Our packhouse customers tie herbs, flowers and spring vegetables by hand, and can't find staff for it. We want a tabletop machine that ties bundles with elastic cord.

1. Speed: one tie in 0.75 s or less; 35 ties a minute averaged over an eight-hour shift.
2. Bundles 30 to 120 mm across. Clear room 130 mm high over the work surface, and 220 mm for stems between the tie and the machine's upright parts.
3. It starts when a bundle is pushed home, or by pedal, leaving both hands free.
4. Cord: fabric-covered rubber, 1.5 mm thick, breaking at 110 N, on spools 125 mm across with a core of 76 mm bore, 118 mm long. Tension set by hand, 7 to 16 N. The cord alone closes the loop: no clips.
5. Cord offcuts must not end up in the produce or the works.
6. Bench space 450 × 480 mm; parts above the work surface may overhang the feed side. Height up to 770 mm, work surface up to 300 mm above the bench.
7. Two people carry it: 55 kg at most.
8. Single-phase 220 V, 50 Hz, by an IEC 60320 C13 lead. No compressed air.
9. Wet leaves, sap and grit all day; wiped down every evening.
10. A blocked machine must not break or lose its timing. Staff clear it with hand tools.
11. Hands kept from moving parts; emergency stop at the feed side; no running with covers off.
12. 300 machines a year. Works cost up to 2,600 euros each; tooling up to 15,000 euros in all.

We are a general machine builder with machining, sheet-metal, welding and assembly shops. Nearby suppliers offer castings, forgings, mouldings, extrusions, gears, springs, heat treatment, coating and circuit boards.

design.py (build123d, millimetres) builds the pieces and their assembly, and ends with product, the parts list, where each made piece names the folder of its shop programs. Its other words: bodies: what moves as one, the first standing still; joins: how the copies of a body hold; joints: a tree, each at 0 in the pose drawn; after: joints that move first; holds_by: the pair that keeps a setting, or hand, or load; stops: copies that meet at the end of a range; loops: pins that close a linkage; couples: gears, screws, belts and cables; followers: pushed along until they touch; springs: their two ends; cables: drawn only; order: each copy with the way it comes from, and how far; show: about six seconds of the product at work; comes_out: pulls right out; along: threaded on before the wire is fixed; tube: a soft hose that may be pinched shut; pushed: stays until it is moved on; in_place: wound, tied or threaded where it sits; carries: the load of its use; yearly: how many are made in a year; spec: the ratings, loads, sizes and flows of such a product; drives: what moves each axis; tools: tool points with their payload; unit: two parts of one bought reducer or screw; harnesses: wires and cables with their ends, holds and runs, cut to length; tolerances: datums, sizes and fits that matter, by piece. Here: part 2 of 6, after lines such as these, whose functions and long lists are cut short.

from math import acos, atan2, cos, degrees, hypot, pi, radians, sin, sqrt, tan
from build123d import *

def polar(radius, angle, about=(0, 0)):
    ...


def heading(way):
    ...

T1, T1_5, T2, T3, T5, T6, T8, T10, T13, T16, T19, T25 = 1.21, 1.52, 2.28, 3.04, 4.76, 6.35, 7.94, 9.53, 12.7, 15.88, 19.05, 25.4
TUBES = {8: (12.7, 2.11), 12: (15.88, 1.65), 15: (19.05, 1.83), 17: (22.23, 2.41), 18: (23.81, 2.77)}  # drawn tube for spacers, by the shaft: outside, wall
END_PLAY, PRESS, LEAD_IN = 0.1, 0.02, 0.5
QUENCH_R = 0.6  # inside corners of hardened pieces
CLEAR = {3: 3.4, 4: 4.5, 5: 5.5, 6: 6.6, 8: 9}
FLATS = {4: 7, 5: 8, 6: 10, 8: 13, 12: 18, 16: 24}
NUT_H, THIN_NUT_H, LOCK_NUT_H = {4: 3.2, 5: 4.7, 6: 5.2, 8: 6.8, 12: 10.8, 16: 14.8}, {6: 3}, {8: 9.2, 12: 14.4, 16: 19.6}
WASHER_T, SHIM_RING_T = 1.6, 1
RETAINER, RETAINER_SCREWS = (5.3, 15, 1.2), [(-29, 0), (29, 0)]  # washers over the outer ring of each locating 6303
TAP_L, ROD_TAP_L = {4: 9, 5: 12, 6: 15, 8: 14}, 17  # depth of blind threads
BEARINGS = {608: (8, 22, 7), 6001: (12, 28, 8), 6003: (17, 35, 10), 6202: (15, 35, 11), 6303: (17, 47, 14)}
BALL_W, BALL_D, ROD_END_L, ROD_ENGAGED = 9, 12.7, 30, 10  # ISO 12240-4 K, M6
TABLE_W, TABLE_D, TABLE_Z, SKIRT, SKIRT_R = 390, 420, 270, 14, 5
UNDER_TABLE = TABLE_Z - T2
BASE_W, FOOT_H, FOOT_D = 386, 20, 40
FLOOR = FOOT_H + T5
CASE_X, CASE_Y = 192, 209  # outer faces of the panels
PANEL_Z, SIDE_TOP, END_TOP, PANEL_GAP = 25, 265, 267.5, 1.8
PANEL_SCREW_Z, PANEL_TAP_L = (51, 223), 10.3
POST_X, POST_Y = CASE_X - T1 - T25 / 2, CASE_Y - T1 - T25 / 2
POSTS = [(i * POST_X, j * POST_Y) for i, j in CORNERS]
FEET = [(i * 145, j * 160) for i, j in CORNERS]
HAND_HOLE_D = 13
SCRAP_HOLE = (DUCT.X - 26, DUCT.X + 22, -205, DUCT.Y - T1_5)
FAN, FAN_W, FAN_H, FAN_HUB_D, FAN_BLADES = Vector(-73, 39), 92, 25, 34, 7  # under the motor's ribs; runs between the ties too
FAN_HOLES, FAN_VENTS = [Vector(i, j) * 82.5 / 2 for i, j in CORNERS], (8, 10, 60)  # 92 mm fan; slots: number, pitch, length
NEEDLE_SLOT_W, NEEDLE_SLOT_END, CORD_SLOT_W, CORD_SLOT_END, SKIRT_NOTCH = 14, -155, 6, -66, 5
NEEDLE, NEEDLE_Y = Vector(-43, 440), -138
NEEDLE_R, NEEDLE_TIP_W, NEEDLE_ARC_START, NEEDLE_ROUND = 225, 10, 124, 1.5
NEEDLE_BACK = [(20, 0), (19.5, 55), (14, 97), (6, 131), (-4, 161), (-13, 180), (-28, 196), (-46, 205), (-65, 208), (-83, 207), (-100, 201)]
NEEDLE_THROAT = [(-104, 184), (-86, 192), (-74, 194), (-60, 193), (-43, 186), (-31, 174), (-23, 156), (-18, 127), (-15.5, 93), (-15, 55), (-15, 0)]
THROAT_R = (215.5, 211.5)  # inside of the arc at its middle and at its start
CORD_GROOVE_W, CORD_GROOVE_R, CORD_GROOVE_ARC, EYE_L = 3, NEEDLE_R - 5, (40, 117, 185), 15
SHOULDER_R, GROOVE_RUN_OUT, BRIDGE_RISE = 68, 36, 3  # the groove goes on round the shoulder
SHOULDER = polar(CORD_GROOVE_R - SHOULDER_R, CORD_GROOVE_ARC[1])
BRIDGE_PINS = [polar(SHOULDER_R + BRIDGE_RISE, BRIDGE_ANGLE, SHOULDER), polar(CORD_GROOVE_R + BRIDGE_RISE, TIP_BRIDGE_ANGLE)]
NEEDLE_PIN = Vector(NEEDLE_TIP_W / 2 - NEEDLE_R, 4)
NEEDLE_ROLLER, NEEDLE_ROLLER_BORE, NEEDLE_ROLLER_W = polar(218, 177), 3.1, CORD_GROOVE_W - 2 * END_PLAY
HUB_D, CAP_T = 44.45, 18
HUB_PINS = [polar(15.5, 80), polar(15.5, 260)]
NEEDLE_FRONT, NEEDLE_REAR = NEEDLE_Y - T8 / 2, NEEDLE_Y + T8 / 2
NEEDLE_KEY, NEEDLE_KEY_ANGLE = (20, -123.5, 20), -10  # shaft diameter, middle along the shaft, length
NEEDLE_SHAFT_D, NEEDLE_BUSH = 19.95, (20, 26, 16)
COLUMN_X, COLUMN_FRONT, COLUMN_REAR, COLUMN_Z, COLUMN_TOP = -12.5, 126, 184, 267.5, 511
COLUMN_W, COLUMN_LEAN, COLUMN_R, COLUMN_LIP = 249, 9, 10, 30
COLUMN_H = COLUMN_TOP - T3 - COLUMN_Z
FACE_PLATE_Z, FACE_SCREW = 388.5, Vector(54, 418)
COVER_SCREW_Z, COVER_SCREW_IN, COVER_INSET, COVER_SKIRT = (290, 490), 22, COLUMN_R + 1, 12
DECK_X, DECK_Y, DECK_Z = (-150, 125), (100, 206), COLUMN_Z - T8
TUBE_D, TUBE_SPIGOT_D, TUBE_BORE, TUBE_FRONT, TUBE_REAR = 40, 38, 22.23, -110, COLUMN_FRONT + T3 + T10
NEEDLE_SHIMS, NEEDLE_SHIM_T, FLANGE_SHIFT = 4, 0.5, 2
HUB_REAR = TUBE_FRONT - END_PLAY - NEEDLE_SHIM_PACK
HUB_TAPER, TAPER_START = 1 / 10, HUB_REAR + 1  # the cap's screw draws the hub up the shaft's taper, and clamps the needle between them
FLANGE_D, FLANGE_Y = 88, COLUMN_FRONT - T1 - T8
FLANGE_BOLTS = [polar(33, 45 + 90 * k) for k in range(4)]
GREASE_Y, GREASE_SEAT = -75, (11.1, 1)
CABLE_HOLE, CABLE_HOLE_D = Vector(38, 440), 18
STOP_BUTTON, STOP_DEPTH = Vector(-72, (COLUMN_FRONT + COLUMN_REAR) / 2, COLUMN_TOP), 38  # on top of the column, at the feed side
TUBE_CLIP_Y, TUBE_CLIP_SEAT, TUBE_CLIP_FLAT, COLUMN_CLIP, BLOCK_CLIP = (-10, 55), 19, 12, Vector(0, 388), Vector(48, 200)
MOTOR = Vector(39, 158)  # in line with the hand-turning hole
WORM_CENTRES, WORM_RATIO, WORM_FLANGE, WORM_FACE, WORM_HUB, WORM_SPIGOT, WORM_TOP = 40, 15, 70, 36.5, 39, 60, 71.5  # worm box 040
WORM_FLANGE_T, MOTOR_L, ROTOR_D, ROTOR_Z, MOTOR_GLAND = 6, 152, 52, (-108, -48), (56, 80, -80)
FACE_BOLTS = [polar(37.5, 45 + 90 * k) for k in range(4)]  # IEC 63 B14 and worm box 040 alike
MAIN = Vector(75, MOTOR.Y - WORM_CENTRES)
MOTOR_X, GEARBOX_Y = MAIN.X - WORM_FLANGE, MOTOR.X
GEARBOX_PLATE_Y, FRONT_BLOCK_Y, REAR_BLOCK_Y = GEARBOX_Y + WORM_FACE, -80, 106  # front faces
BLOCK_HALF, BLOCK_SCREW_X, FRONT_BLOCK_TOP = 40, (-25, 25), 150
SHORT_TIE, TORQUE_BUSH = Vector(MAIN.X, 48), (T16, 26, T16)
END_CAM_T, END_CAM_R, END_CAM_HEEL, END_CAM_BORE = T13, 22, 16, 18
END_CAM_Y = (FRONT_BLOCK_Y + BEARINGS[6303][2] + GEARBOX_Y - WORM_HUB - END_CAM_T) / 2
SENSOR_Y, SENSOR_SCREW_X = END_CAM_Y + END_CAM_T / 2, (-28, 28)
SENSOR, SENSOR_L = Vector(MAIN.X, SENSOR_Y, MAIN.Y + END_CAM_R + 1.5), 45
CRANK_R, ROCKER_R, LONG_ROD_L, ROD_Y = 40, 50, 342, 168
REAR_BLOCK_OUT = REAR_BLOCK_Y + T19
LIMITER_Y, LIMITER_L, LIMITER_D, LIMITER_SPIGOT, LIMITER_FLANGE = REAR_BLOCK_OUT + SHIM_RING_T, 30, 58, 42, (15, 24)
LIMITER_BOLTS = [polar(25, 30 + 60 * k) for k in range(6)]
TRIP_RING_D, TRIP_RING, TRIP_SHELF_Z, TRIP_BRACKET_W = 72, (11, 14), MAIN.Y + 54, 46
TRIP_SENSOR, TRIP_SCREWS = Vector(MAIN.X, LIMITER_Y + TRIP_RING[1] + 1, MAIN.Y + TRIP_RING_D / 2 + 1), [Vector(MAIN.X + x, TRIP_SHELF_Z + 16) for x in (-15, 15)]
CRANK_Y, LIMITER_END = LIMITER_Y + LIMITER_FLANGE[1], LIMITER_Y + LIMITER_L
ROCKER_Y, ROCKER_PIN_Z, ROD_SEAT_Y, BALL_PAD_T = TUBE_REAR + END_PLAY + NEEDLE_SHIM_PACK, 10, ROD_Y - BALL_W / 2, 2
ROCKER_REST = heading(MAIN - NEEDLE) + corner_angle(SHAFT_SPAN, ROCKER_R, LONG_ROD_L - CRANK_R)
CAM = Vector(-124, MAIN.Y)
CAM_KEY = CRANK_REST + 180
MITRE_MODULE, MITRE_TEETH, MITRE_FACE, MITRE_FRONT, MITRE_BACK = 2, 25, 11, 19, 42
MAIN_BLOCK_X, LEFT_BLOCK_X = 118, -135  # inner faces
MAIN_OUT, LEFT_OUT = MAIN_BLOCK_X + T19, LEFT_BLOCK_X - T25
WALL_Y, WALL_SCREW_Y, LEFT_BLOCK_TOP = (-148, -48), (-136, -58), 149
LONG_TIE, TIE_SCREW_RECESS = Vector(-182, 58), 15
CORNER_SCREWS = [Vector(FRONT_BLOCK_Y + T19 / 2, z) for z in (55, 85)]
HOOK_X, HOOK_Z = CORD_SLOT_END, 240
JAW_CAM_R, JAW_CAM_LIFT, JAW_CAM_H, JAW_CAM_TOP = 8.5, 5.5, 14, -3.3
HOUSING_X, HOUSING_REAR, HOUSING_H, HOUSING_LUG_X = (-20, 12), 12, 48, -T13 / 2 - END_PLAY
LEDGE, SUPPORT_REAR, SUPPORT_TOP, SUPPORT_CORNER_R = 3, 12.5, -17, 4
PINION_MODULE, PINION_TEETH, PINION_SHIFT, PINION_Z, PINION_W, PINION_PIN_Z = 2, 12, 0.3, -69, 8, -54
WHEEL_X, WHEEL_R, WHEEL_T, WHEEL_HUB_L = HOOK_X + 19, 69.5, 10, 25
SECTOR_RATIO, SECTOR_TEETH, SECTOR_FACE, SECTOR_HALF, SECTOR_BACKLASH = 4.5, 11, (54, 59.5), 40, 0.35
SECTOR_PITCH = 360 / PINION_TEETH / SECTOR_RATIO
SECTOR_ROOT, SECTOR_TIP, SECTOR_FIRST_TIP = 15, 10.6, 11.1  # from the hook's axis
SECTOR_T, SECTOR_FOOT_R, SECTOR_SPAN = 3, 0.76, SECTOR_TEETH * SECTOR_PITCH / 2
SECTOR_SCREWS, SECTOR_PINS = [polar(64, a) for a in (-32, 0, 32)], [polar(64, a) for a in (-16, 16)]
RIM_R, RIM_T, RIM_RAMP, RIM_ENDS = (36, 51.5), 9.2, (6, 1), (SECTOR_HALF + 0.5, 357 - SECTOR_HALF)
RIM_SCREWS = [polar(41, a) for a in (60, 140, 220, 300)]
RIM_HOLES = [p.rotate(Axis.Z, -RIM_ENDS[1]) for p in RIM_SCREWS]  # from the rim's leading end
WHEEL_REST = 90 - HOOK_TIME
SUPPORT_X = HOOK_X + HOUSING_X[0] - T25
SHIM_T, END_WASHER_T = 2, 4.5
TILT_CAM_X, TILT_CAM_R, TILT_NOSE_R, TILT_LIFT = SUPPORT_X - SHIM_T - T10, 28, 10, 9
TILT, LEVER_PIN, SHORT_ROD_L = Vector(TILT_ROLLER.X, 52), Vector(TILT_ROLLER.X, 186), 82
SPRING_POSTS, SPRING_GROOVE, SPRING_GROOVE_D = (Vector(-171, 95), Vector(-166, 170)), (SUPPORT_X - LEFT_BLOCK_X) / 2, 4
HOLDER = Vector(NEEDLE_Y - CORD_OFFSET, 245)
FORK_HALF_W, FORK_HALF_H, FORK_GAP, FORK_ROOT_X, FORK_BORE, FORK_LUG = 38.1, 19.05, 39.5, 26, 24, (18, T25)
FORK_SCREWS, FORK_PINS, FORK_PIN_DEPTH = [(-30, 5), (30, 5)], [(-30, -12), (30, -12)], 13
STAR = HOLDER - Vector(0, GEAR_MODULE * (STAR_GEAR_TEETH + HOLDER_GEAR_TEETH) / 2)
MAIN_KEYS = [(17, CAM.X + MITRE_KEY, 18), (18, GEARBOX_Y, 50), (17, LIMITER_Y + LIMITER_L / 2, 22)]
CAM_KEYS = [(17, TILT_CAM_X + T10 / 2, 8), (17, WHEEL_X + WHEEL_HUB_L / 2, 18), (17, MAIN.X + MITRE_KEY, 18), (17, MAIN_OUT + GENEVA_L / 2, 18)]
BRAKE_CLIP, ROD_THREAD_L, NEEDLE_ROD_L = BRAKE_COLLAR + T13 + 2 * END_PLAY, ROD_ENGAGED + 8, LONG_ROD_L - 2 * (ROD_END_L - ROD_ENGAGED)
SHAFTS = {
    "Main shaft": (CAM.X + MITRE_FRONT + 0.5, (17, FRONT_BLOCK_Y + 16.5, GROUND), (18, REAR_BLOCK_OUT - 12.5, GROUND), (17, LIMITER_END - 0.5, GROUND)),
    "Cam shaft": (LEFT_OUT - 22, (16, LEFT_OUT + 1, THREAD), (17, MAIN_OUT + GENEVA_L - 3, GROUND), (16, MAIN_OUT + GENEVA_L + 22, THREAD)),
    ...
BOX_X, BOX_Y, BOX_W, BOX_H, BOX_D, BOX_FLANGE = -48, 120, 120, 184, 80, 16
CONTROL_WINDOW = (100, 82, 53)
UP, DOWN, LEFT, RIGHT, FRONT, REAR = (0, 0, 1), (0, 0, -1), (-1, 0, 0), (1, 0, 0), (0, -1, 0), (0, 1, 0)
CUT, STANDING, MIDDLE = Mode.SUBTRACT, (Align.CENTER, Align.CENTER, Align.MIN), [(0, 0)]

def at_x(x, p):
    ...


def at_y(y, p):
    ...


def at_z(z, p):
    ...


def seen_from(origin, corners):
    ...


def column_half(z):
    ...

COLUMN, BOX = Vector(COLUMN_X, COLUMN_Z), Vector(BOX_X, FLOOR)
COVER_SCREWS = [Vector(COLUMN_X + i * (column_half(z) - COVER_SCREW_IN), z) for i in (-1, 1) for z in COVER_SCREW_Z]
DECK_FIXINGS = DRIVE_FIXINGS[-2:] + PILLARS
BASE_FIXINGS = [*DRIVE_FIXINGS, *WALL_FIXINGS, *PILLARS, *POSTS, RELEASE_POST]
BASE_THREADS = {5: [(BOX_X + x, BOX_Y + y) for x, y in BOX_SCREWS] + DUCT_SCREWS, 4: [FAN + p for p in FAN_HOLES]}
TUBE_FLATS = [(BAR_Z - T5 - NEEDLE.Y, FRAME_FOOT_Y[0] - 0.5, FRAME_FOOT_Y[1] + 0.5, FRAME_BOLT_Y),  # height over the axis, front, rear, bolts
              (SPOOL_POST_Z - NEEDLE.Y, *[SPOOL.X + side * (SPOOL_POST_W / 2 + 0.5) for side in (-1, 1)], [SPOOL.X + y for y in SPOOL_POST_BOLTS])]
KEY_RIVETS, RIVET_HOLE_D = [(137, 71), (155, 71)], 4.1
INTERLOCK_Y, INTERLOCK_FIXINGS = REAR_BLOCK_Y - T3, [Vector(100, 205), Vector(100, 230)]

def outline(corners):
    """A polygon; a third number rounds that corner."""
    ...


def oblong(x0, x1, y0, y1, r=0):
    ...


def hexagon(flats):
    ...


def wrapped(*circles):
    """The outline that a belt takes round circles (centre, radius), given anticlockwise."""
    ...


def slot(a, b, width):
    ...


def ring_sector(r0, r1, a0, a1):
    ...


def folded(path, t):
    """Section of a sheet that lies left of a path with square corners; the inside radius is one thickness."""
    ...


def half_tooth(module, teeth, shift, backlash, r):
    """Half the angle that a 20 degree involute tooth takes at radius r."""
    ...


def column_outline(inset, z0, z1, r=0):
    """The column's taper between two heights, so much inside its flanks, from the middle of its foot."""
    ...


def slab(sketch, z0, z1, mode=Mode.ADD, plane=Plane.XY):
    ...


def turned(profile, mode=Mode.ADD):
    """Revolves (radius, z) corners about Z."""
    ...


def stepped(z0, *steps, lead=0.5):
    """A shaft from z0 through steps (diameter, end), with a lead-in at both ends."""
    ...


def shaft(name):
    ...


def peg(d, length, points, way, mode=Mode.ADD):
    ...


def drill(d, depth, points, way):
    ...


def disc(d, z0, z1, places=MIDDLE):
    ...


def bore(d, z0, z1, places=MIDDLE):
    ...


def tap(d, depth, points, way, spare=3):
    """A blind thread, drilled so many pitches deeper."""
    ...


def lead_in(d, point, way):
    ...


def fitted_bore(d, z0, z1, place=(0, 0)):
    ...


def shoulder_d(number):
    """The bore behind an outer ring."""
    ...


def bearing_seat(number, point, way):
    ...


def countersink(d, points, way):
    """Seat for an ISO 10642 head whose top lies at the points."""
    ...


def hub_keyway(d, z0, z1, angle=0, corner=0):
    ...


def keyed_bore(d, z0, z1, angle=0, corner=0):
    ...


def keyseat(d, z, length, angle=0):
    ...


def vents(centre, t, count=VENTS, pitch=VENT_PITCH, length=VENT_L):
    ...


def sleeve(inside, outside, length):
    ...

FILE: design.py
def spacer(shaft_d, length):
    outside, wall = TUBES[shaft_d]
    return sleeve(outside - 2 * wall, outside, length)


def plain_shaft(name):
    with BuildPart() as piece:
        shaft(name)
    return piece.part


def coil(outside, wire, length):
    return sleeve(outside - 2 * wire, outside, length)


# ---------------------------------------------------------------- Standard parts
def shank(d, length):
    return [(0, -length), (0.4 * d, -length), (d / 2, 0.1 * d - length)]


def make_cap_screw(d, length):  # ISO 4762
    head, key = {4: (7, 3), 5: (8.5, 4), 6: (10, 5), 8: (13, 6)}[d]
    with BuildPart() as piece:
        turned([*shank(d, length), (d / 2, 0), (head / 2, 0), (head / 2, d, d / 10), (0, d)])
        slab(hexagon(key), d / 2, d, CUT)
    return piece.part


def make_button_screw(d, length):  # ISO 7380
    head, height, key = {4: (7.6, 2.2, 2.5), 5: (9.5, 2.75, 3), 6: (10.5, 3.3, 4), 8: (14, 4.4, 5)}[d]
    with BuildPart() as piece:
        with BuildSketch(Plane.XZ):
            with BuildLine():
                Polyline((0.6 * key, height), (0, height), *shank(d, length), (d / 2, 0), (head / 2, 0), (head / 2, 0.15 * height))
                RadiusArc((0.6 * key, height), (head / 2, 0.15 * height), 0.55 * head)
            make_face()
        revolve(axis=Axis.Z)
        slab(hexagon(key), 0.4 * height, height, CUT)
    return piece.part


def make_countersunk_screw(d, length):  # ISO 10642
    with BuildPart() as piece:
        turned([*shank(d, length), (d / 2, -0.62 * d), (1.12 * d, 0), (0, 0)])
        slab(hexagon({3: 2, 4: 2.5, 5: 3, 6: 4}[d]), -0.4 * d, 0, CUT)
    return piece.part


def make_pan_screw(d, length):  # ISO 7045
    head, height = {3: (5.6, 2.4), 4: (8, 3.1)}[d]
    with BuildPart() as piece:
        turned([*shank(d, length), (d / 2, 0), (head / 2, 0), (head / 2, height, 0.55 * height), (0, height)])
        for turn in (0, 90):
            slab(Rot(0, 0, turn) * oblong(-d / 2, d / 2, -0.4, 0.4), height / 2, height, CUT)
    return piece.part


def hex_head(flats, height):
    slab(hexagon(flats), 0, height)
    edge = 0.06 * flats
    turned([(0, 0), (0.48 * flats, 0), (0.58 * flats, edge), (0.58 * flats, height - edge), (0.48 * flats, height), (0, height)], Mode.INTERSECT)


def make_hex_bolt(d, length):  # ISO 4017
    with BuildPart() as piece:
        hex_head(FLATS[d], {5: 3.5, 6: 4, 8: 5.3}[d])
        turned([*shank(d, length), (d / 2, 0), (0, 0)])
    return piece.part


def make_set_screw(d, length):  # ISO 4026
    with BuildPart() as piece:
        turned([*shank(d, length), (d / 2, 0), (0, 0)])
        slab(hexagon(d / 2), -d / 2, 0, CUT)
    return piece.part


def make_nut(d, height, flats=None):  # ISO 4032, ISO 4035
    with BuildPart() as piece:
        hex_head(flats or FLATS[d], height)
        bore(d, 0, height)
    return piece.part


def make_lock_nut(d):  # ISO 7040
    collar = 0.47 * FLATS[d]
    with BuildPart() as piece:
        hex_head(FLATS[d], NUT_H[d])
        turned([(0, NUT_H[d]), (collar, NUT_H[d]), (collar, LOCK_NUT_H[d], d / 8), (0, LOCK_NUT_H[d])])
        bore(d, 0, LOCK_NUT_H[d])
    return piece.part


def make_dowel(d, length):  # ISO 2338
    with BuildPart() as piece:
        stepped(0, (d, length), lead=d / 12)
    return piece.part


def make_rivet(d, grip):  # DIN 660, as set
    head, height = 0.875 * d, 0.6 * d
    with BuildPart() as piece:
        with BuildSketch(Plane.XZ):
            with BuildLine():
                Polyline((head, 0), (d / 2, 0), (d / 2, -grip), (head, -grip))
                for crown, rim in ((height, 0), (-grip - height, -grip)):
                    TangentArc((0, crown), (head, rim), tangent=RIGHT)
                Line((0, height), (0, -grip - height))
            make_face()
        revolve(axis=Axis.Z)
    return piece.part


def make_spring_pin(d, length):  # ISO 8750, as it sits in its hole
    with BuildPart() as piece:
        stepped(0, (d, length), lead=d / 12)
        bore(0.55 * d, 0, length)
    return piece.part


def make_key(width, length):  # DIN 6885 A
    with BuildPart() as piece:
        slab(slot(((width - length) / 2, 0), ((length - width) / 2, 0), width), 0, width)
        chamfer(piece.faces().filter_by(Axis.Z).edges(), 0.3)
    return piece.part


def make_e_clip(groove, outside):  # DIN 6799
    with BuildPart() as piece:
        disc(outside, 0, 0.7)
        bore(groove, 0, 0.7)
        slab(oblong(0, outside, -0.42 * groove, 0.42 * groove), 0, 0.7, CUT)
    return piece.part


def make_inner_ring(number):
    inside, outside, width = BEARINGS[number]
    return sleeve(inside, inside + 0.32 * (outside - inside), width)


def make_outer_ring(number):
    inside, outside, width = BEARINGS[number]
    with BuildPart() as piece:
        disc(outside, 0, width)
        bore(inside + 0.32 * (outside - inside) + 0.1, 0, width)
        for z in (0, width - 0.3):
            bore(outside - 0.3 * (outside - inside), z, z + 0.3)
    return piece.part


def make_rod_end():
    with BuildPart() as piece:
        disc(20, -3.4, 3.4)
        peg(10, ROD_END_L - 9, [(9, 0, 0)], RIGHT)
        slab(hexagon(11), ROD_END_L - 5, ROD_END_L, plane=Plane.YZ)
        drill(6, 14, [(ROD_END_L, 0, 0)], LEFT)
        Sphere(BALL_D / 2 + 0.03, mode=CUT)
    return piece.part


def make_rod_end_ball():
    with BuildPart() as piece:
        Sphere(BALL_D / 2)
        Box(BALL_D + 1, BALL_D + 1, BALL_W, mode=Mode.INTERSECT)
        bore(6, -BALL_W, BALL_W)
    return piece.part


def make_rubber_foot():
    with BuildPart() as piece:
        turned([(0, 0), (FOOT_D / 2, 0, 3), (FOOT_D / 2, FOOT_H), (4, FOOT_H), (4, FOOT_H + 15), (0, FOOT_H + 15)])
    return piece.part


def make_grease_nipple():  # DIN 71412 A, M6
    with BuildPart() as piece:
        hex_head(7, 3)
        turned([(0, -5), (3, -5), (3, 0), (2.3, 3), (2.3, 5.5), (3.25, 7, 1), (2, 9.5), (0, 9.5)])
    return piece.part


# ---------------------------------------------------------------- Cabinet
def make_base_plate():
    with BuildPart() as piece:
        slab(oblong(-BASE_W / 2, BASE_W / 2, -TABLE_D / 2, TABLE_D / 2, 1), 0, T5)
        bore(CLEAR[8], 0, T5, FEET + BASE_FIXINGS)
        for size, places in BASE_THREADS.items():
            bore(size, 0, T5, places)
        vents(FAN, T5, *FAN_VENTS)
        slab(oblong(*SCRAP_HOLE, 3), 0, T5, CUT)
    return piece.part


def make_corner_post():
    height = UNDER_TABLE - FLOOR
    with BuildPart() as piece:
        Box(T25, T25, height, align=STANDING)
        tap(6, PANEL_TAP_L, [(-T25 / 2, 0, z - FLOOR) for z in PANEL_SCREW_Z], RIGHT)
        tap(6, PANEL_TAP_L, [(0, -T25 / 2, z - FLOOR) for z in PANEL_SCREW_Z], REAR)
        tap(8, TAP_L[8], MIDDLE, UP)
        tap(5, TAP_L[5], [(0, 0, height)], DOWN)
        countersink(5, [(0, 0, height + T2 - 0.2)], DOWN)
    return piece.part


def panel_sheet(half, top, screw):
    slab(oblong(PANEL_GAP - half, half - PANEL_GAP, 0, top - PANEL_Z, 1), 0, T1)
    bore(CLEAR[6], 0, T1, [(i * screw, z - PANEL_Z) for i in (-1, 1) for z in PANEL_SCREW_Z])


def make_front_panel():
    with BuildPart() as piece:
        panel_sheet(CASE_X, END_TOP, POST_X)
    return piece.part


def make_rear_panel():
    width, height, middle = CONTROL_WINDOW
    z = FLOOR + middle - PANEL_Z
    with BuildPart() as piece:
        panel_sheet(CASE_X, END_TOP, POST_X)
        slab(oblong(BOX_X - width / 2, BOX_X + width / 2, z - height / 2, z + height / 2, 6), 0, T1, CUT)
    return piece.part


def make_left_panel():
    with BuildPart() as piece:
        panel_sheet(CASE_Y, SIDE_TOP, POST_Y)
        bore(HAND_HOLE_D, 0, T1, [MOTOR - Vector(0, PANEL_Z)])
    return piece.part


def make_right_panel():
    with BuildPart() as piece:
        panel_sheet(CASE_Y, SIDE_TOP, POST_Y)
        vents(Vector(10, 165), T1)
    return piece.part


def make_table():
    half, notch = TABLE_W / 2, COLUMN_W / 2 + 1
    with BuildPart() as piece:
        slab(folded([(half, -SKIRT), (half, 0), (-half, 0), (-half, -SKIRT)], T2), -TABLE_D / 2, TABLE_D / 2, plane=Plane.XZ)
        fillet(piece.edges().filter_by(Axis.X).group_by(Axis.Z)[0], SKIRT_R)
        slab(oblong(COLUMN_X - notch, COLUMN_X + notch, COLUMN_FRONT - 1.5, TABLE_D, COLUMN_R + 1), -T2, 0, CUT)
        slab(slot((-half - 10, NEEDLE_Y), (NEEDLE_SLOT_END, NEEDLE_Y), NEEDLE_SLOT_W), -SKIRT_NOTCH, 0, CUT)
        slab(slot((NEEDLE_SLOT_END, NEEDLE_Y), (CORD_SLOT_END, NEEDLE_Y), CORD_SLOT_W), -T2, 0, CUT)
        bore(8, -T2, 0, POSTS)
        countersink(5, POSTS, DOWN)
        bore(RIVET_HOLE_D, -T2, 0, KEY_RIVETS)
    return piece.part


def tapped_rod(d, length, low, high):
    with BuildPart() as piece:
        stepped(0, (d, length))
        tap(low, ROD_TAP_L, MIDDLE, UP)
        tap(high, ROD_TAP_L, [(0, 0, length)], DOWN)
    return piece.part


def make_pillar():
    return tapped_rod(T19, DECK_Z - FLOOR, 8, 6)


# ---------------------------------------------------------------- Column, tube and needle
def make_column_deck():
    with BuildPart() as piece:
        slab(oblong(*DECK_X, *DECK_Y, 6), 0, T8)
        half = COLUMN_W / 2 - COLUMN_LIP - 3  # open to the rear, for the needle rod and the cables
        slab(oblong(COLUMN_X - half, COLUMN_X + half, COLUMN_FRONT + 7, DECK_Y[1] + 10, 8), 0, T8, CUT)
        bore(CLEAR[6], 0, T8, DECK_FIXINGS)
        countersink(6, [at_z(T8, p) for p in DECK_FIXINGS], DOWN)
    return piece.part


def column_front_holes(z0, z1, face_screw_d):
    bore(TUBE_SPIGOT_D + 2 * FLANGE_SHIFT, z0, z1, [NEEDLE - COLUMN])
    bore(8 + 2 * FLANGE_SHIFT, z0, z1, [NEEDLE - COLUMN + p for p in FLANGE_BOLTS])
    bore(face_screw_d, z0, z1, [FACE_SCREW - COLUMN])
    bore(CABLE_HOLE_D, z0, z1, [CABLE_HOLE - COLUMN])


def make_column_shell(spare=(0, 0)):
    depth, top = COLUMN_REAR - COLUMN_FRONT, COLUMN_Z + COLUMN_H
    with BuildPart() as piece:
        for wall, mode in ((0, Mode.ADD), (T3, CUT)):
            with BuildPart(mode=mode) as taper:
                slab(column_outline(wall, COLUMN_Z - 10, top + 10), wall, depth - wall)
                fillet([e for e in taper.edges() if abs((e % 0).Y) > 0.9], COLUMN_R - wall)
        slab(oblong(-COLUMN_W, COLUMN_W, -spare[0], COLUMN_H + spare[1]), -1, depth + 1, Mode.INTERSECT)
        slab(column_outline(COLUMN_LIP, COLUMN_Z - 1, top + 1), 0, T3, CUT)  # open at the back
        column_front_holes(depth - T3, depth, 6)
        bore(5, 0, T3, [p - COLUMN for p in COVER_SCREWS])
    return piece.part


def make_column_cap():
    half = column_half(COLUMN_TOP)
    with BuildPart() as piece:
        slab(oblong(-half, half, 0, COLUMN_REAR - COLUMN_FRONT, COLUMN_R), 0, T3)
        bore(22.5, 0, T3, [STOP_BUTTON - Vector(COLUMN_X, COLUMN_FRONT)])  # IEC 60947-5-1, 22 mm device
    return piece.part


def make_column_cover():
    half = column_half(COLUMN_Z + COVER_SKIRT) - COVER_INSET / cos(radians(COLUMN_LEAN))
    with BuildPart() as piece:  # its foot closes the deck behind the column
        slab(folded([(0, COLUMN_H), (0, 0), (TABLE_D / 2 - COLUMN_REAR, 0)], T1), -half, half, plane=Plane((0, 0, T1), DOWN, RIGHT))
        slab(oblong(-half, half, COVER_SKIRT, COLUMN_H), 0, T1, CUT)
        slab(column_outline(COVER_INSET, COLUMN_Z + COVER_SKIRT, COLUMN_TOP - 1), 0, T1)
        bore(CLEAR[5], 0, T1, [p - COLUMN for p in COVER_SCREWS])
    return piece.part


def make_face_plate():
    with BuildPart() as piece:
        slab(column_outline(COLUMN_R, FACE_PLATE_Z, COLUMN_TOP, 2), 0, T1)
        column_front_holes(0, T1, CLEAR[6])
    return piece.part


def make_backing_plate():
    with BuildPart() as piece:
        slab(oblong(-42, 60, -70, 55, 8), 0, T10)
        bore(TUBE_SPIGOT_D + 0.4, 0, T10)
        bore(8, 0, T10, FLANGE_BOLTS)
        bore(4, 0, T10, [COLUMN_CLIP - NEEDLE])
    return piece.part


def make_shaft_tube():
    length, plug = TUBE_REAR - TUBE_FRONT, [(0, TUBE_D / 2, GREASE_Y - TUBE_FRONT)]
    with BuildPart() as piece:  # X points up in the machine
        stepped(0, (TUBE_D, FLANGE_Y - TUBE_FRONT), (TUBE_SPIGOT_D, length))  # the shoulder squares the flange for welding
        bore(TUBE_BORE, 0, length)
        for mouth, way in (((0, 0, 0), UP), ((0, 0, length), DOWN)):
            drill(*NEEDLE_BUSH[1:], [mouth], way)
            lead_in(NEEDLE_BUSH[1], mouth, way)
        for flat, front, rear, bolts in TUBE_FLATS:
            slab(oblong(flat, TUBE_D, -TUBE_D, TUBE_D), front - TUBE_FRONT, rear - TUBE_FRONT, CUT)
            drill(6, flat, [(flat, 0, y - TUBE_FRONT) for y in bolts], LEFT)
        drill(*GREASE_SEAT, plug, FRONT)
        drill(5, TUBE_D / 2, plug, FRONT)
        for z in [y - TUBE_FRONT for y in TUBE_CLIP_Y]:  # seats of the cable clips
            slab(oblong(-TUBE_D, TUBE_D, TUBE_CLIP_SEAT, TUBE_D), z - TUBE_CLIP_FLAT / 2, z + TUBE_CLIP_FLAT / 2, CUT)
            drill(4, TUBE_CLIP_SEAT, [(0, 0, z)], REAR)
    return piece.part


def make_tube_flange():
    with BuildPart() as piece:
        turned([(TUBE_SPIGOT_D / 2 + 0.05, 0), (FLANGE_D / 2, 0), (FLANGE_D / 2, T8, 2), (TUBE_SPIGOT_D / 2 + 0.05, T8)])
        bore(CLEAR[8], 0, T8, FLANGE_BOLTS)
    return piece.part


def taper_r(y):
    return (NEEDLE_SHAFT_D - (TAPER_START - y) * HUB_TAPER) / 2


def make_needle_shaft():
    r, tip = NEEDLE_SHAFT_D / 2, NEEDLE_Y + LEAD_IN
    with BuildPart() as piece:  # X points along the rocker
        shaft("Needle shaft")
        turned([(0, NEEDLE_Y), (taper_r(tip) - LEAD_IN, NEEDLE_Y), (taper_r(tip), tip), (r, TAPER_START), (r, TAPER_START + 1), (0, TAPER_START + 1)])
        keyseat(*NEEDLE_KEY, ROCKER_REST - NEEDLE_KEY_ANGLE)
        tap(6, TAP_L[6], [(0, 0, NEEDLE_Y)], UP)
        drill(6, 20, [(0, -10, ROCKER_Y + ROCKER_PIN_Z)], REAR)
    return piece.part


def needle_blank():
    tip_angle = heading(NEEDLE_PIN)
    middle = (NEEDLE_ARC_START + tip_angle) / 2
    outer, inner = polar(NEEDLE_R, NEEDLE_ARC_START), polar(THROAT_R[1], NEEDLE_ARC_START)
    tip_out, tip_in = polar(NEEDLE_R, tip_angle), polar(NEEDLE_R - NEEDLE_TIP_W, tip_angle)
    with BuildPart() as piece:
        with BuildSketch() as sketch:
            with BuildLine():
                back = ThreePointArc(outer, polar(NEEDLE_R, middle), tip_out)
                TangentArc(tip_out, tip_in, tangent=back % 1)
                throat = ThreePointArc(tip_in, polar(THROAT_R[0], middle), inner)
                Spline(*NEEDLE_BACK, outer, tangents=[(0, 1), back % 0])
                Spline(inner, *NEEDLE_THROAT, tangents=[throat % 1, (0, -1)])
                Line(NEEDLE_THROAT[-1], NEEDLE_BACK[0])
            make_face()
            Circle(HUB_D / 2)
            fillet([v for v in sketch.vertices() if v.Y > 1 and Vector(v).length < HUB_D], 3)
        extrude(amount=T8, dir=UP)
    return piece.part


def cord_groove():
    start, blend, end = CORD_GROOVE_ARC
    shoulder = ring_sector(SHOULDER_R, SHOULDER_R + 10, start, blend) + Rot(0, 0, start) * oblong(SHOULDER_R, SHOULDER_R + 10, -GROOVE_RUN_OUT, 0)
    return ring_sector(CORD_GROOVE_R, CORD_GROOVE_R + 10, blend, end) + Pos(SHOULDER) * shoulder


def make_needle():
    groove = ((T8 - CORD_GROOVE_W) / 2, (T8 + CORD_GROOVE_W) / 2)
    with BuildPart() as piece:
        add(needle_blank())
        fillet(piece.faces().filter_by(Axis.Z).edges(), NEEDLE_ROUND)
        # The cord lies under two pins in a groove along the back, and leaves over a roller in a slit that the tip pin closes
        slab(cord_groove(), *groove, CUT)
        slab(oblong(-NEEDLE_R - 5, -NEEDLE_R + 20, -5, EYE_L), *groove, CUT)
        bore(3 - PRESS, 0, T8, [NEEDLE_PIN, NEEDLE_ROLLER])
        bore(2 - PRESS, 0, T8, BRIDGE_PINS)
        fitted_bore(NEEDLE_KEY[0], 0, T8)
        bore(5 - PRESS, 0, T8, HUB_PINS)
    return piece.part


def make_needle_roller():
    return sleeve(NEEDLE_ROLLER_BORE, T6, NEEDLE_ROLLER_W)


def make_needle_hub():
    length, r = HUB_REAR - NEEDLE_REAR, HUB_D / 2
    with BuildPart() as piece:
        turned([(taper_r(HUB_REAR), 0), (r - 0.7, 0), (r - 0.7, 11), (r - 3, 11), (r - 3, 14), (r, 14), (r, length), (taper_r(NEEDLE_REAR), length)])
        hub_keyway(NEEDLE_KEY[0], 0, length, NEEDLE_KEY_ANGLE)
        bore(5 - PRESS, 0, length, HUB_PINS)
    return piece.part


def make_needle_cap():
    with BuildPart() as piece:
        turned([(0, 0), (HUB_D / 2, 0), (HUB_D / 2, CAP_T - 1.5), (HUB_D / 2 - 1.5, CAP_T), (0, CAP_T)])
        bore(CLEAR[6], 0, CAP_T)  # the screw has a locking patch, DIN 267-28
        countersink(6, [(0, 0, CAP_T)], DOWN)
        bore(5, 0, CAP_T, HUB_PINS)
    return piece.part


def make_rocker():
    height = ROD_SEAT_Y - ROCKER_Y
    with BuildPart() as piece:
        slab(wrapped(((0, 0), 18), ((ROCKER_R, 0), 9)), 0, height - BALL_PAD_T)
        disc(11, 0, height, [(ROCKER_R, 0)])
        fitted_bore(20, 0, height - BALL_PAD_T)
        bore(6, 0, height, [(ROCKER_R, 0)])
        drill(6 - PRESS, 40, [(0, -20, ROCKER_PIN_Z)], REAR)
    return piece.part


def make_limiter_hub():
    front, rear = LIMITER_FLANGE
    with BuildPart() as piece:  # sprung balls drive the flange; when the needle is blocked they lift out, and drop in again only in time
        stepped(0, (46, 6), (LIMITER_D, front - END_PLAY), (36, rear - 3), (LIMITER_SPIGOT - 0.1, LIMITER_L))
        disc(TRIP_RING_D, *TRIP_RING)
        keyed_bore(17, 0, LIMITER_L)
    return piece.part


def make_limiter_flange():
    front, rear = LIMITER_FLANGE
    with BuildPart() as piece:
        stepped(front, (LIMITER_D, rear))
        bore(36, front, rear)
        bore(LIMITER_SPIGOT, rear - 3, rear)
        bore(4, front + 1, rear, LIMITER_BOLTS)
    return piece.part


def make_trip_bracket():
    reach, origin = TRIP_SENSOR.Y - REAR_BLOCK_OUT, Vector(MAIN.X, TRIP_SHELF_Z)
    with BuildPart() as piece:
        slab(folded([(0, 24), (0, 0), (reach + 9, 0)], T2), -TRIP_BRACKET_W / 2, TRIP_BRACKET_W / 2, plane=Plane.YZ)
        slab(slot((0, reach - 1), (0, reach + 1), 8.4), 0, T2, CUT)  # M8 sensor, set to the ring's edge
        drill(CLEAR[5], T2, [at_y(0, p - origin) for p in TRIP_SCREWS], REAR)
    return piece.part


def make_trip_sensor():
    with BuildPart() as piece:
        stepped(0, (8, 30), (7, SENSOR_L))
    return piece.part


def make_crank():
    height = ROD_SEAT_Y - CRANK_Y
    with BuildPart() as piece:
        slab(wrapped(((0, 0), LIMITER_D / 2 + 1), ((CRANK_R, 0), 10)), 0, T6)
        disc(14, T6, height - BALL_PAD_T, [(CRANK_R, 0)])
        disc(11, T6, height, [(CRANK_R, 0)])
        fitted_bore(LIMITER_SPIGOT, 0, T6)
        bore(CLEAR[4], 0, T6, LIMITER_BOLTS)
        bore(6, 0, height, [(CRANK_R, 0)])
    return piece.part


def make_needle_rod():
    """Hexagon bar with a right-hand M6 thread at Z = 0 and a left-hand one at the far end."""
    with BuildPart() as piece:
        shaft("Needle rod")
        slab(hexagon(T10), ROD_THREAD_L, NEEDLE_ROD_L - ROD_THREAD_L)
    return piece.part


# ---------------------------------------------------------------- Drive
def make_motor_case():  # IEC 63 B14, IC 418: no fan of its own, which would stand between the ties
    with BuildPart() as piece:
        turned([(0, 2.5), (30, 2.5), (30, 0), (45, 0), (45, -12), (54, -20), (54, -142, 5), (24, -145), (22, -MOTOR_L, 2), (0, -MOTOR_L)])
        with Locations((0, 0, -78)), PolarLocations(56, 20):
            Box(9, 2.5, 106)
        slab(oblong(-38, 38, 45, 96, 5), -100, -25)  # terminal box
        peg(18, 20, [MOTOR_GLAND], LEFT)
        disc(35, -98, -27, [(-54, 76)])  # run capacitor
        bore(12.2, -MOTOR_L, 2.5)
        bore(ROTOR_D + 0.6, ROTOR_Z[0] - END_PLAY, ROTOR_Z[1] + END_PLAY)
        tap(5, 9, FACE_BOLTS, DOWN)
    return piece.part


def make_motor_shaft():
    with BuildPart() as piece:
        stepped(2 - MOTOR_L, (12, ROTOR_Z[0]), (ROTOR_D, ROTOR_Z[1]), (12, 0), (11, 23))
        slab(slot((0, 7), (0, 18), 4), 3, 7, plane=Plane.YZ)
        slab(hexagon(6), 2 - MOTOR_L, 12 - MOTOR_L, CUT)  # for turning by hand
    return piece.part


def make_fan():
    half, hub, throat = FAN_W / 2, FAN_HUB_D / 2, FAN_W - 3
    with BuildPart() as piece:
        for z in (0, FAN_H - 4):
            slab(oblong(-half, half, -half, half, 4), z, z + 4)
        disc(FAN_W - 0.5, 0, FAN_H)
        disc(8, 0, FAN_H, FAN_HOLES)
        bore(throat, 0, FAN_H)
        bore(CLEAR[4], 0, FAN_H, FAN_HOLES)
        disc(FAN_HUB_D, 3, FAN_H)
        for turn in (45, 135):
            slab(Rot(0, 0, turn) * oblong(-half, half, -2, 2), FAN_H - 3, FAN_H)
        blade = slab(Pos(0, FAN_H / 2) * Rot(0, 0, 35) * oblong(-11, 11, -0.6, 0.6), hub - 4, throat / 2 - 2.5, Mode.PRIVATE, Plane.YZ)
        with PolarLocations(0, FAN_BLADES):
            add(blade)
    return piece.part


def make_gearbox_case():  # worm box 040
    mouth = Vector(-WORM_FLANGE, WORM_CENTRES)
    with BuildPart() as piece:
        disc(90, -WORM_FACE, WORM_FACE)
        disc(WORM_SPIGOT, -WORM_HUB, WORM_HUB)
        slab(oblong(-43, 43, -50, WORM_TOP), -20, 20)
        for low in (-50, WORM_TOP - 7):
            slab(oblong(-43, 43, low, low + 7), -35.5, 35.5)
        peg(56, WORM_FLANGE + 50, [mouth], RIGHT)
        peg(90, WORM_FLANGE_T, [mouth], RIGHT)
        drill(60, 3, [mouth], RIGHT)
        drill(CLEAR[5], WORM_FLANGE_T, [mouth + at_x(0, p) for p in FACE_BOLTS], RIGHT)
        drill(20.2, WORM_FLANGE + 44, [mouth], RIGHT)
        drill(26.2, 8.2, [(32.9, WORM_CENTRES)], RIGHT)
        bore(30.2, -WORM_HUB, WORM_HUB)
        bore(64, -10.1, 10.1)
        tap(6, 12, [at_z(-WORM_FACE, p) for p in FACE_BOLTS], UP)
    return piece.part


def make_gearbox_worm():
    with BuildPart() as piece:
        stepped(4, (20, 35), (17, WORM_FLANGE + 33), (26, WORM_FLANGE + 41), (20, WORM_FLANGE + 43))
        keyed_bore(11, 4, 26)
    return piece.part


def make_gearbox_wheel():
    with BuildPart() as piece:
        stepped(-WORM_HUB, (30, -10), (62, 10), (30, WORM_HUB))
        keyed_bore(18, -WORM_HUB, WORM_HUB)
    return piece.part


def drive_block(right, top, t, r=6):
    """A block across the main shaft, standing on the base; Z runs from its rear face to the front."""
    left, low = -BLOCK_HALF, FLOOR - MAIN.Y
    slab(outline([(left, low), (right, low), (right, top - MAIN.Y, r), (left, top - MAIN.Y, r)]), 0, t)
    tap(8, TAP_L[8], [(x, low, t / 2) for x in BLOCK_SCREW_X], REAR)
    bore(CLEAR[8], 0, t, [SHORT_TIE - MAIN])


def make_gearbox_plate():
    with BuildPart() as piece:  # torque arm: the worm box rides on the main shaft, and leans on the tie rod through a soft bush
        slab(wrapped(((0, 0), 46), (SHORT_TIE - MAIN, 20)), 0, T16)
        fitted_bore(WORM_SPIGOT, 0, T16)  # spigot of the worm box 040
        bore(CLEAR[6], 0, T16, FACE_BOLTS)
        fitted_bore(TORQUE_BUSH[1], 0, T16, SHORT_TIE - MAIN)
    return piece.part

def make_front_block():
    side = MAIN_BLOCK_X - MAIN.X
    with BuildPart() as piece:
        drive_block(side, FRONT_BLOCK_TOP, T19)
        bore(shoulder_d(6303), 0, T19)
        bearing_seat(6303, (0, 0, T19), DOWN)
        tap(5, TAP_L[5], [at_z(T19, p) for p in RETAINER_SCREWS], DOWN)
        tap(8, TAP_L[8], [(side, p.Y - MAIN.Y, T19 / 2) for p in CORNER_SCREWS], LEFT)
        tap(5, TAP_L[5], [(x, FRONT_BLOCK_TOP - MAIN.Y, T19 / 2) for x in SENSOR_SCREW_X], FRONT)
    return piece.part


def make_rear_block():
    with BuildPart() as piece:
        drive_block(BLOCK_HALF, DECK_Z, T19, r=0)
        fitted_bore(BEARINGS[6003][1], 0, T19)  # H7: the 6003 floats
        tap(6, TAP_L[6], [(x, DECK_Z - MAIN.Y, T19 / 2) for x in BLOCK_SCREW_X], FRONT)
        tap(5, TAP_L[5], [at_z(T19, p - MAIN) for p in INTERLOCK_FIXINGS], DOWN)
        tap(4, TAP_L[4], [at_z(T19, BLOCK_CLIP - MAIN)], DOWN)
        tap(5, TAP_L[5], [p - MAIN for p in TRIP_SCREWS], UP)
    return piece.part


def make_short_tie_rod():
    return tapped_rod(T16, REAR_BLOCK_Y - FRONT_BLOCK_Y - T19, 8, 8)


def make_main_shaft():
    with BuildPart() as piece:
        shaft("Main shaft")
        for key in MAIN_KEYS:
            keyseat(*key)
        tap(6, TAP_L[6], [(0, 0, SHAFTS["Main shaft"][0])], UP)
        tap(6, TAP_L[6], [(0, 0, SHAFTS["Main shaft"][-1][1])], DOWN)
    return piece.part


def make_front_spacer():
    return spacer(18, GEARBOX_Y - WORM_HUB - END_CAM_Y - END_CAM_T)


def make_rear_spacer():
    return spacer(18, REAR_BLOCK_OUT - 10 - GEARBOX_Y - WORM_HUB)


def make_end_washer():
    with BuildPart() as piece:
        disc(22, 0, END_WASHER_T)
        bore(CLEAR[6], 0, END_WASHER_T)
        countersink(6, [(0, 0, END_WASHER_T)], DOWN)
    return piece.part


def make_end_cam():
    with BuildPart() as piece:
        slab(wrapped(((0, 0), END_CAM_HEEL), ((END_CAM_R - 9, 0), 9)), 0, END_CAM_T)
        fitted_bore(END_CAM_BORE, 0, END_CAM_T)
        drill(6, END_CAM_HEEL, [(0, 0, END_CAM_T / 2)], LEFT)
    return piece.part


def make_sensor_plate():
    back = FRONT_BLOCK_Y + T19 / 2 - SENSOR_Y
    with BuildPart() as piece:
        slab(wrapped(*[((x, back), 8) for x in SENSOR_SCREW_X], ((0, 0), 13)), 0, T3)
        bore(12.5, 0, T3)  # M12 sensor
        bore(CLEAR[5], 0, T3, [(x, back) for x in SENSOR_SCREW_X])
    return piece.part


def make_end_sensor():
    with BuildPart() as piece:
        stepped(0, (12, 38), (10, SENSOR_L))
    return piece.part


def make_mitre_gear():
    """Straight mitre gear with its cone's apex at the origin and a tooth over the keyway."""
    r, slant = MITRE_MODULE * MITRE_TEETH / 2, sqrt(0.5)
    cone = r / slant
    toe = 1 - MITRE_FACE / cone

    def heel(rise):
        return r + rise * slant, r - rise * slant

    def flank(rise, side, z):
        radius, height = heel(rise * MITRE_MODULE)
        half = half_tooth(MITRE_MODULE, MITRE_TEETH / slant, 0, 0.15, cone + rise * MITRE_MODULE) / slant
        return polar(radius * z / height, side * (180 / MITRE_TEETH - half))

    tip, root = heel(MITRE_MODULE), heel(-2 * MITRE_MODULE)
    with BuildPart() as piece:
        turned([(0, MITRE_FRONT), (root[0] * toe, MITRE_FRONT), (tip[0] * toe, tip[1] * toe), tip, root, (20, root[1]), (20, MITRE_BACK), (0, MITRE_BACK)])
        for z in (14, 29):
            with BuildSketch(Plane.XY.offset(z)):
                with BuildLine():
                    for side in (-1, 1):
                        Spline(*[flank(rise, side, z) for rise in (-1.25, -0.6, 0, 0.6, 1.2)])
                    for rise in (-1.25, 1.2):
                        Line(flank(rise, -1, z), flank(rise, 1, z))
                make_face()
        gap = loft(ruled=True, mode=Mode.PRIVATE)
        with PolarLocations(0, MITRE_TEETH, 180 / MITRE_TEETH):
            add(gap, mode=CUT)
        keyed_bore(17, 0, MITRE_BACK)
    return piece.part


# ---------------------------------------------------------------- Cam shaft and its blocks
def wall_block(upper, t):
    """A block across the cam shaft, with an ear for the tie rod."""
    ear = [(LONG_TIE.X - 12, LONG_TIE.Y + 14, 8), (LONG_TIE.X - 12, LONG_TIE.Y - 14, 8), (WALL_Y[0], LONG_TIE.Y - 14, 7.5)]
    slab(outline(seen_from(CAM, [(WALL_Y[0], FLOOR), (WALL_Y[1], FLOOR), *upper, *ear])), 0, t)
    tap(8, TAP_L[8], [(y - CAM.X, FLOOR - CAM.Y, t / 2) for y in WALL_SCREW_Y], REAR)
    bore(CLEAR[8], 0, t, [LONG_TIE - CAM])


def twin_seats(number, t, place=(0, 0)):
    bore(shoulder_d(number), 0, t, [place])
    bearing_seat(number, at_z(0, place), UP)
    bearing_seat(number, at_z(t, place), DOWN)


def make_main_block():
    top, holder = HOLDER.Y + FORK_HALF_H, HOLDER - CAM
    with BuildPart() as piece:
        wall_block([(WALL_Y[1], 110, 20), (HOLDER.X + FORK_HALF_W, 215, 20), (HOLDER.X + FORK_HALF_W, top, 3), (HOLDER.X - FORK_HALF_W, top, 3), (HOLDER.X - FORK_HALF_W, 100, 20)], T19)
        bore(shoulder_d(6303), 0, T19)
        bearing_seat(6303, (0, 0, T19), DOWN)
        tap(5, TAP_L[5], [at_z(T19, p) for p in RETAINER_SCREWS], DOWN)
        twin_seats(608, T19, STAR - CAM)
        slab(slot(holder, holder + Vector(0, 30), 22), 0, T19, CUT)
        bore(CLEAR[8], 0, T19, [holder + p for p in FORK_SCREWS] + [p - CAM for p in CORNER_SCREWS])
        bore(6 - PRESS, 0, T19, [holder + p for p in FORK_PINS])
    return piece.part


def make_left_block():
    with BuildPart() as piece:
        wall_block([(WALL_Y[1], 70, 20), (-100, LEFT_BLOCK_TOP, 8), (-152, LEFT_BLOCK_TOP, 6)], T25)
        fitted_bore(BEARINGS[6003][1], 0, T25)  # H7: the 6003 floats
        twin_seats(6202, T25, TILT - CAM)
        bore(TIE_SCREW_RECESS, 0, T25 - T19, [LONG_TIE - CAM])
        tap(5, TAP_L[5], [at_z(T25, SPRING_POSTS[0] - CAM)], DOWN)
    return piece.part


def make_long_tie_rod():
    return tapped_rod(T13, MAIN_BLOCK_X - LEFT_BLOCK_X, 8, 8)


def make_cam_shaft():
    with BuildPart() as piece:
        shaft("Cam shaft")
        for key in CAM_KEYS:
            keyseat(*key)
    return piece.part


def make_shim():
    return spacer(17, SHIM_T)


def make_cam_spacer():
    return spacer(17, TILT_CAM_X - LEFT_OUT - 10)


def make_support_spacer():
    return spacer(17, T25 - 20)


def make_wheel_spacer():
    return spacer(17, WHEEL_X - SHIM_RING_T - SUPPORT_X - T25)  # the shim ring beside it is picked to leave 0.25 between lock rim and shoe


def make_long_spacer():
    return spacer(17, MAIN.X + MITRE_FRONT - WHEEL_X - WHEEL_HUB_L)


def make_mitre_spacer():
    return spacer(17, MAIN_OUT - 14 - MAIN.X - MITRE_BACK)


def make_drive_wheel():
    with BuildPart() as piece:
        turned([(0, 0), (WHEEL_R, 0, 0.5), (WHEEL_R, WHEEL_T, 0.5), (18, WHEEL_T, 3), (18, WHEEL_HUB_L, 1), (0, WHEEL_HUB_L)])
        keyed_bore(17, 0, WHEEL_HUB_L, CAM_KEY - WHEEL_REST)
        bore(3, 0, WHEEL_T, SECTOR_SCREWS)
        bore(3 - PRESS, 0, WHEEL_T, SECTOR_PINS)
        bore(CLEAR[4], 0, WHEEL_T, RIM_SCREWS)
    return piece.part


def sector_level(height):
    """A height from the hook's axis, on the wheel's Z."""
    return height - WHEEL_X + HOOK_X


def sector_flank(r, height):
    """A point on the flank of the gap along X: at each radius the crown teeth are the rack that rolls on the pinion there."""
    rolling = r / SECTOR_RATIO
    slope = tan(acos(PINION_MODULE * PINION_TEETH / 2 * cos(radians(20)) / rolling))
    half = rolling * radians(half_tooth(PINION_MODULE, PINION_TEETH, PINION_SHIFT, 0, rolling)) + SECTOR_BACKLASH / 2
    return Vector(r, half - (height - rolling) * slope, sector_level(height))


def sector_gap(r):
    mouth, floor = sector_flank(r, SECTOR_TIP - 1), sector_flank(r, SECTOR_ROOT)
    return Plane.YZ.offset(r) * outline([(-mouth.Y, mouth.Z), (mouth.Y, mouth.Z), (floor.Y, floor.Z, QUENCH_R), (-floor.Y, floor.Z, QUENCH_R)])


def make_gear_sector():
    (inner, outer), edge, tip, root = SECTOR_FACE, RIM_R[1] + 0.5, sector_level(SECTOR_TIP), sector_level(SECTOR_ROOT)
    section = [(edge, 0), (edge, -SECTOR_T), (inner, -SECTOR_T, SECTOR_FOOT_R), (inner, tip), (outer, tip), (outer, -SECTOR_T, SECTOR_FOOT_R), (WHEEL_R, -SECTOR_T), (WHEEL_R, 0)]
    with BuildPart() as piece:
        revolve(Plane.XZ.rotated((0, 0, -SECTOR_HALF)) * outline(section), Axis.Z, 2 * SECTOR_HALF)
        gap = loft([sector_gap(inner - 0.1), sector_gap(outer + 0.1)], ruled=True, mode=Mode.PRIVATE)
        with PolarLocations(0, SECTOR_TEETH + 1, -SECTOR_SPAN, 2 * SECTOR_SPAN, endpoint=True):
            add(gap, mode=CUT)
        slab(ring_sector(edge, WHEEL_R, SECTOR_SPAN, 360 - SECTOR_SPAN), tip, root, CUT)
        # The leading tooth is short, to pass the standing pinion
        slab(ring_sector(edge, WHEEL_R, SECTOR_SPAN - SECTOR_PITCH, SECTOR_HALF), tip, sector_level(SECTOR_FIRST_TIP), CUT)
        bore(CLEAR[3], -SECTOR_T, 0, SECTOR_SCREWS)
        countersink(3, [at_z(-SECTOR_T, p) for p in SECTOR_SCREWS], UP)
        bore(3, -SECTOR_T, 0, SECTOR_PINS)
    return piece.part


def rim_outline():
    return ring_sector(*RIM_R, RIM_ENDS[0] - RIM_ENDS[1], 0)


def make_lock_rim():
    length, depth = RIM_RAMP
    with BuildPart() as piece:  # the gap frees the lock shoe while the sector turns the hook; the ramp squares it again
        slab(rim_outline(), 0, RIM_T)
        slab(outline([(-length, 0), (0, 0), (0, depth)]), 0, RIM_R[1], CUT, Plane.YZ)
        tap(4, RIM_T - 2, [at_z(RIM_T, p) for p in RIM_HOLES], DOWN)
    return piece.part


# ---------------------------------------------------------------- Knotter
def support_rebate():
    front, low = -JAW_CAM_R - 1, -HOUSING_H - 1
    return outline([(front, low), (SUPPORT_REAR, low), (SUPPORT_REAR, SUPPORT_TOP, SUPPORT_CORNER_R - 0.5), (front, SUPPORT_TOP)])
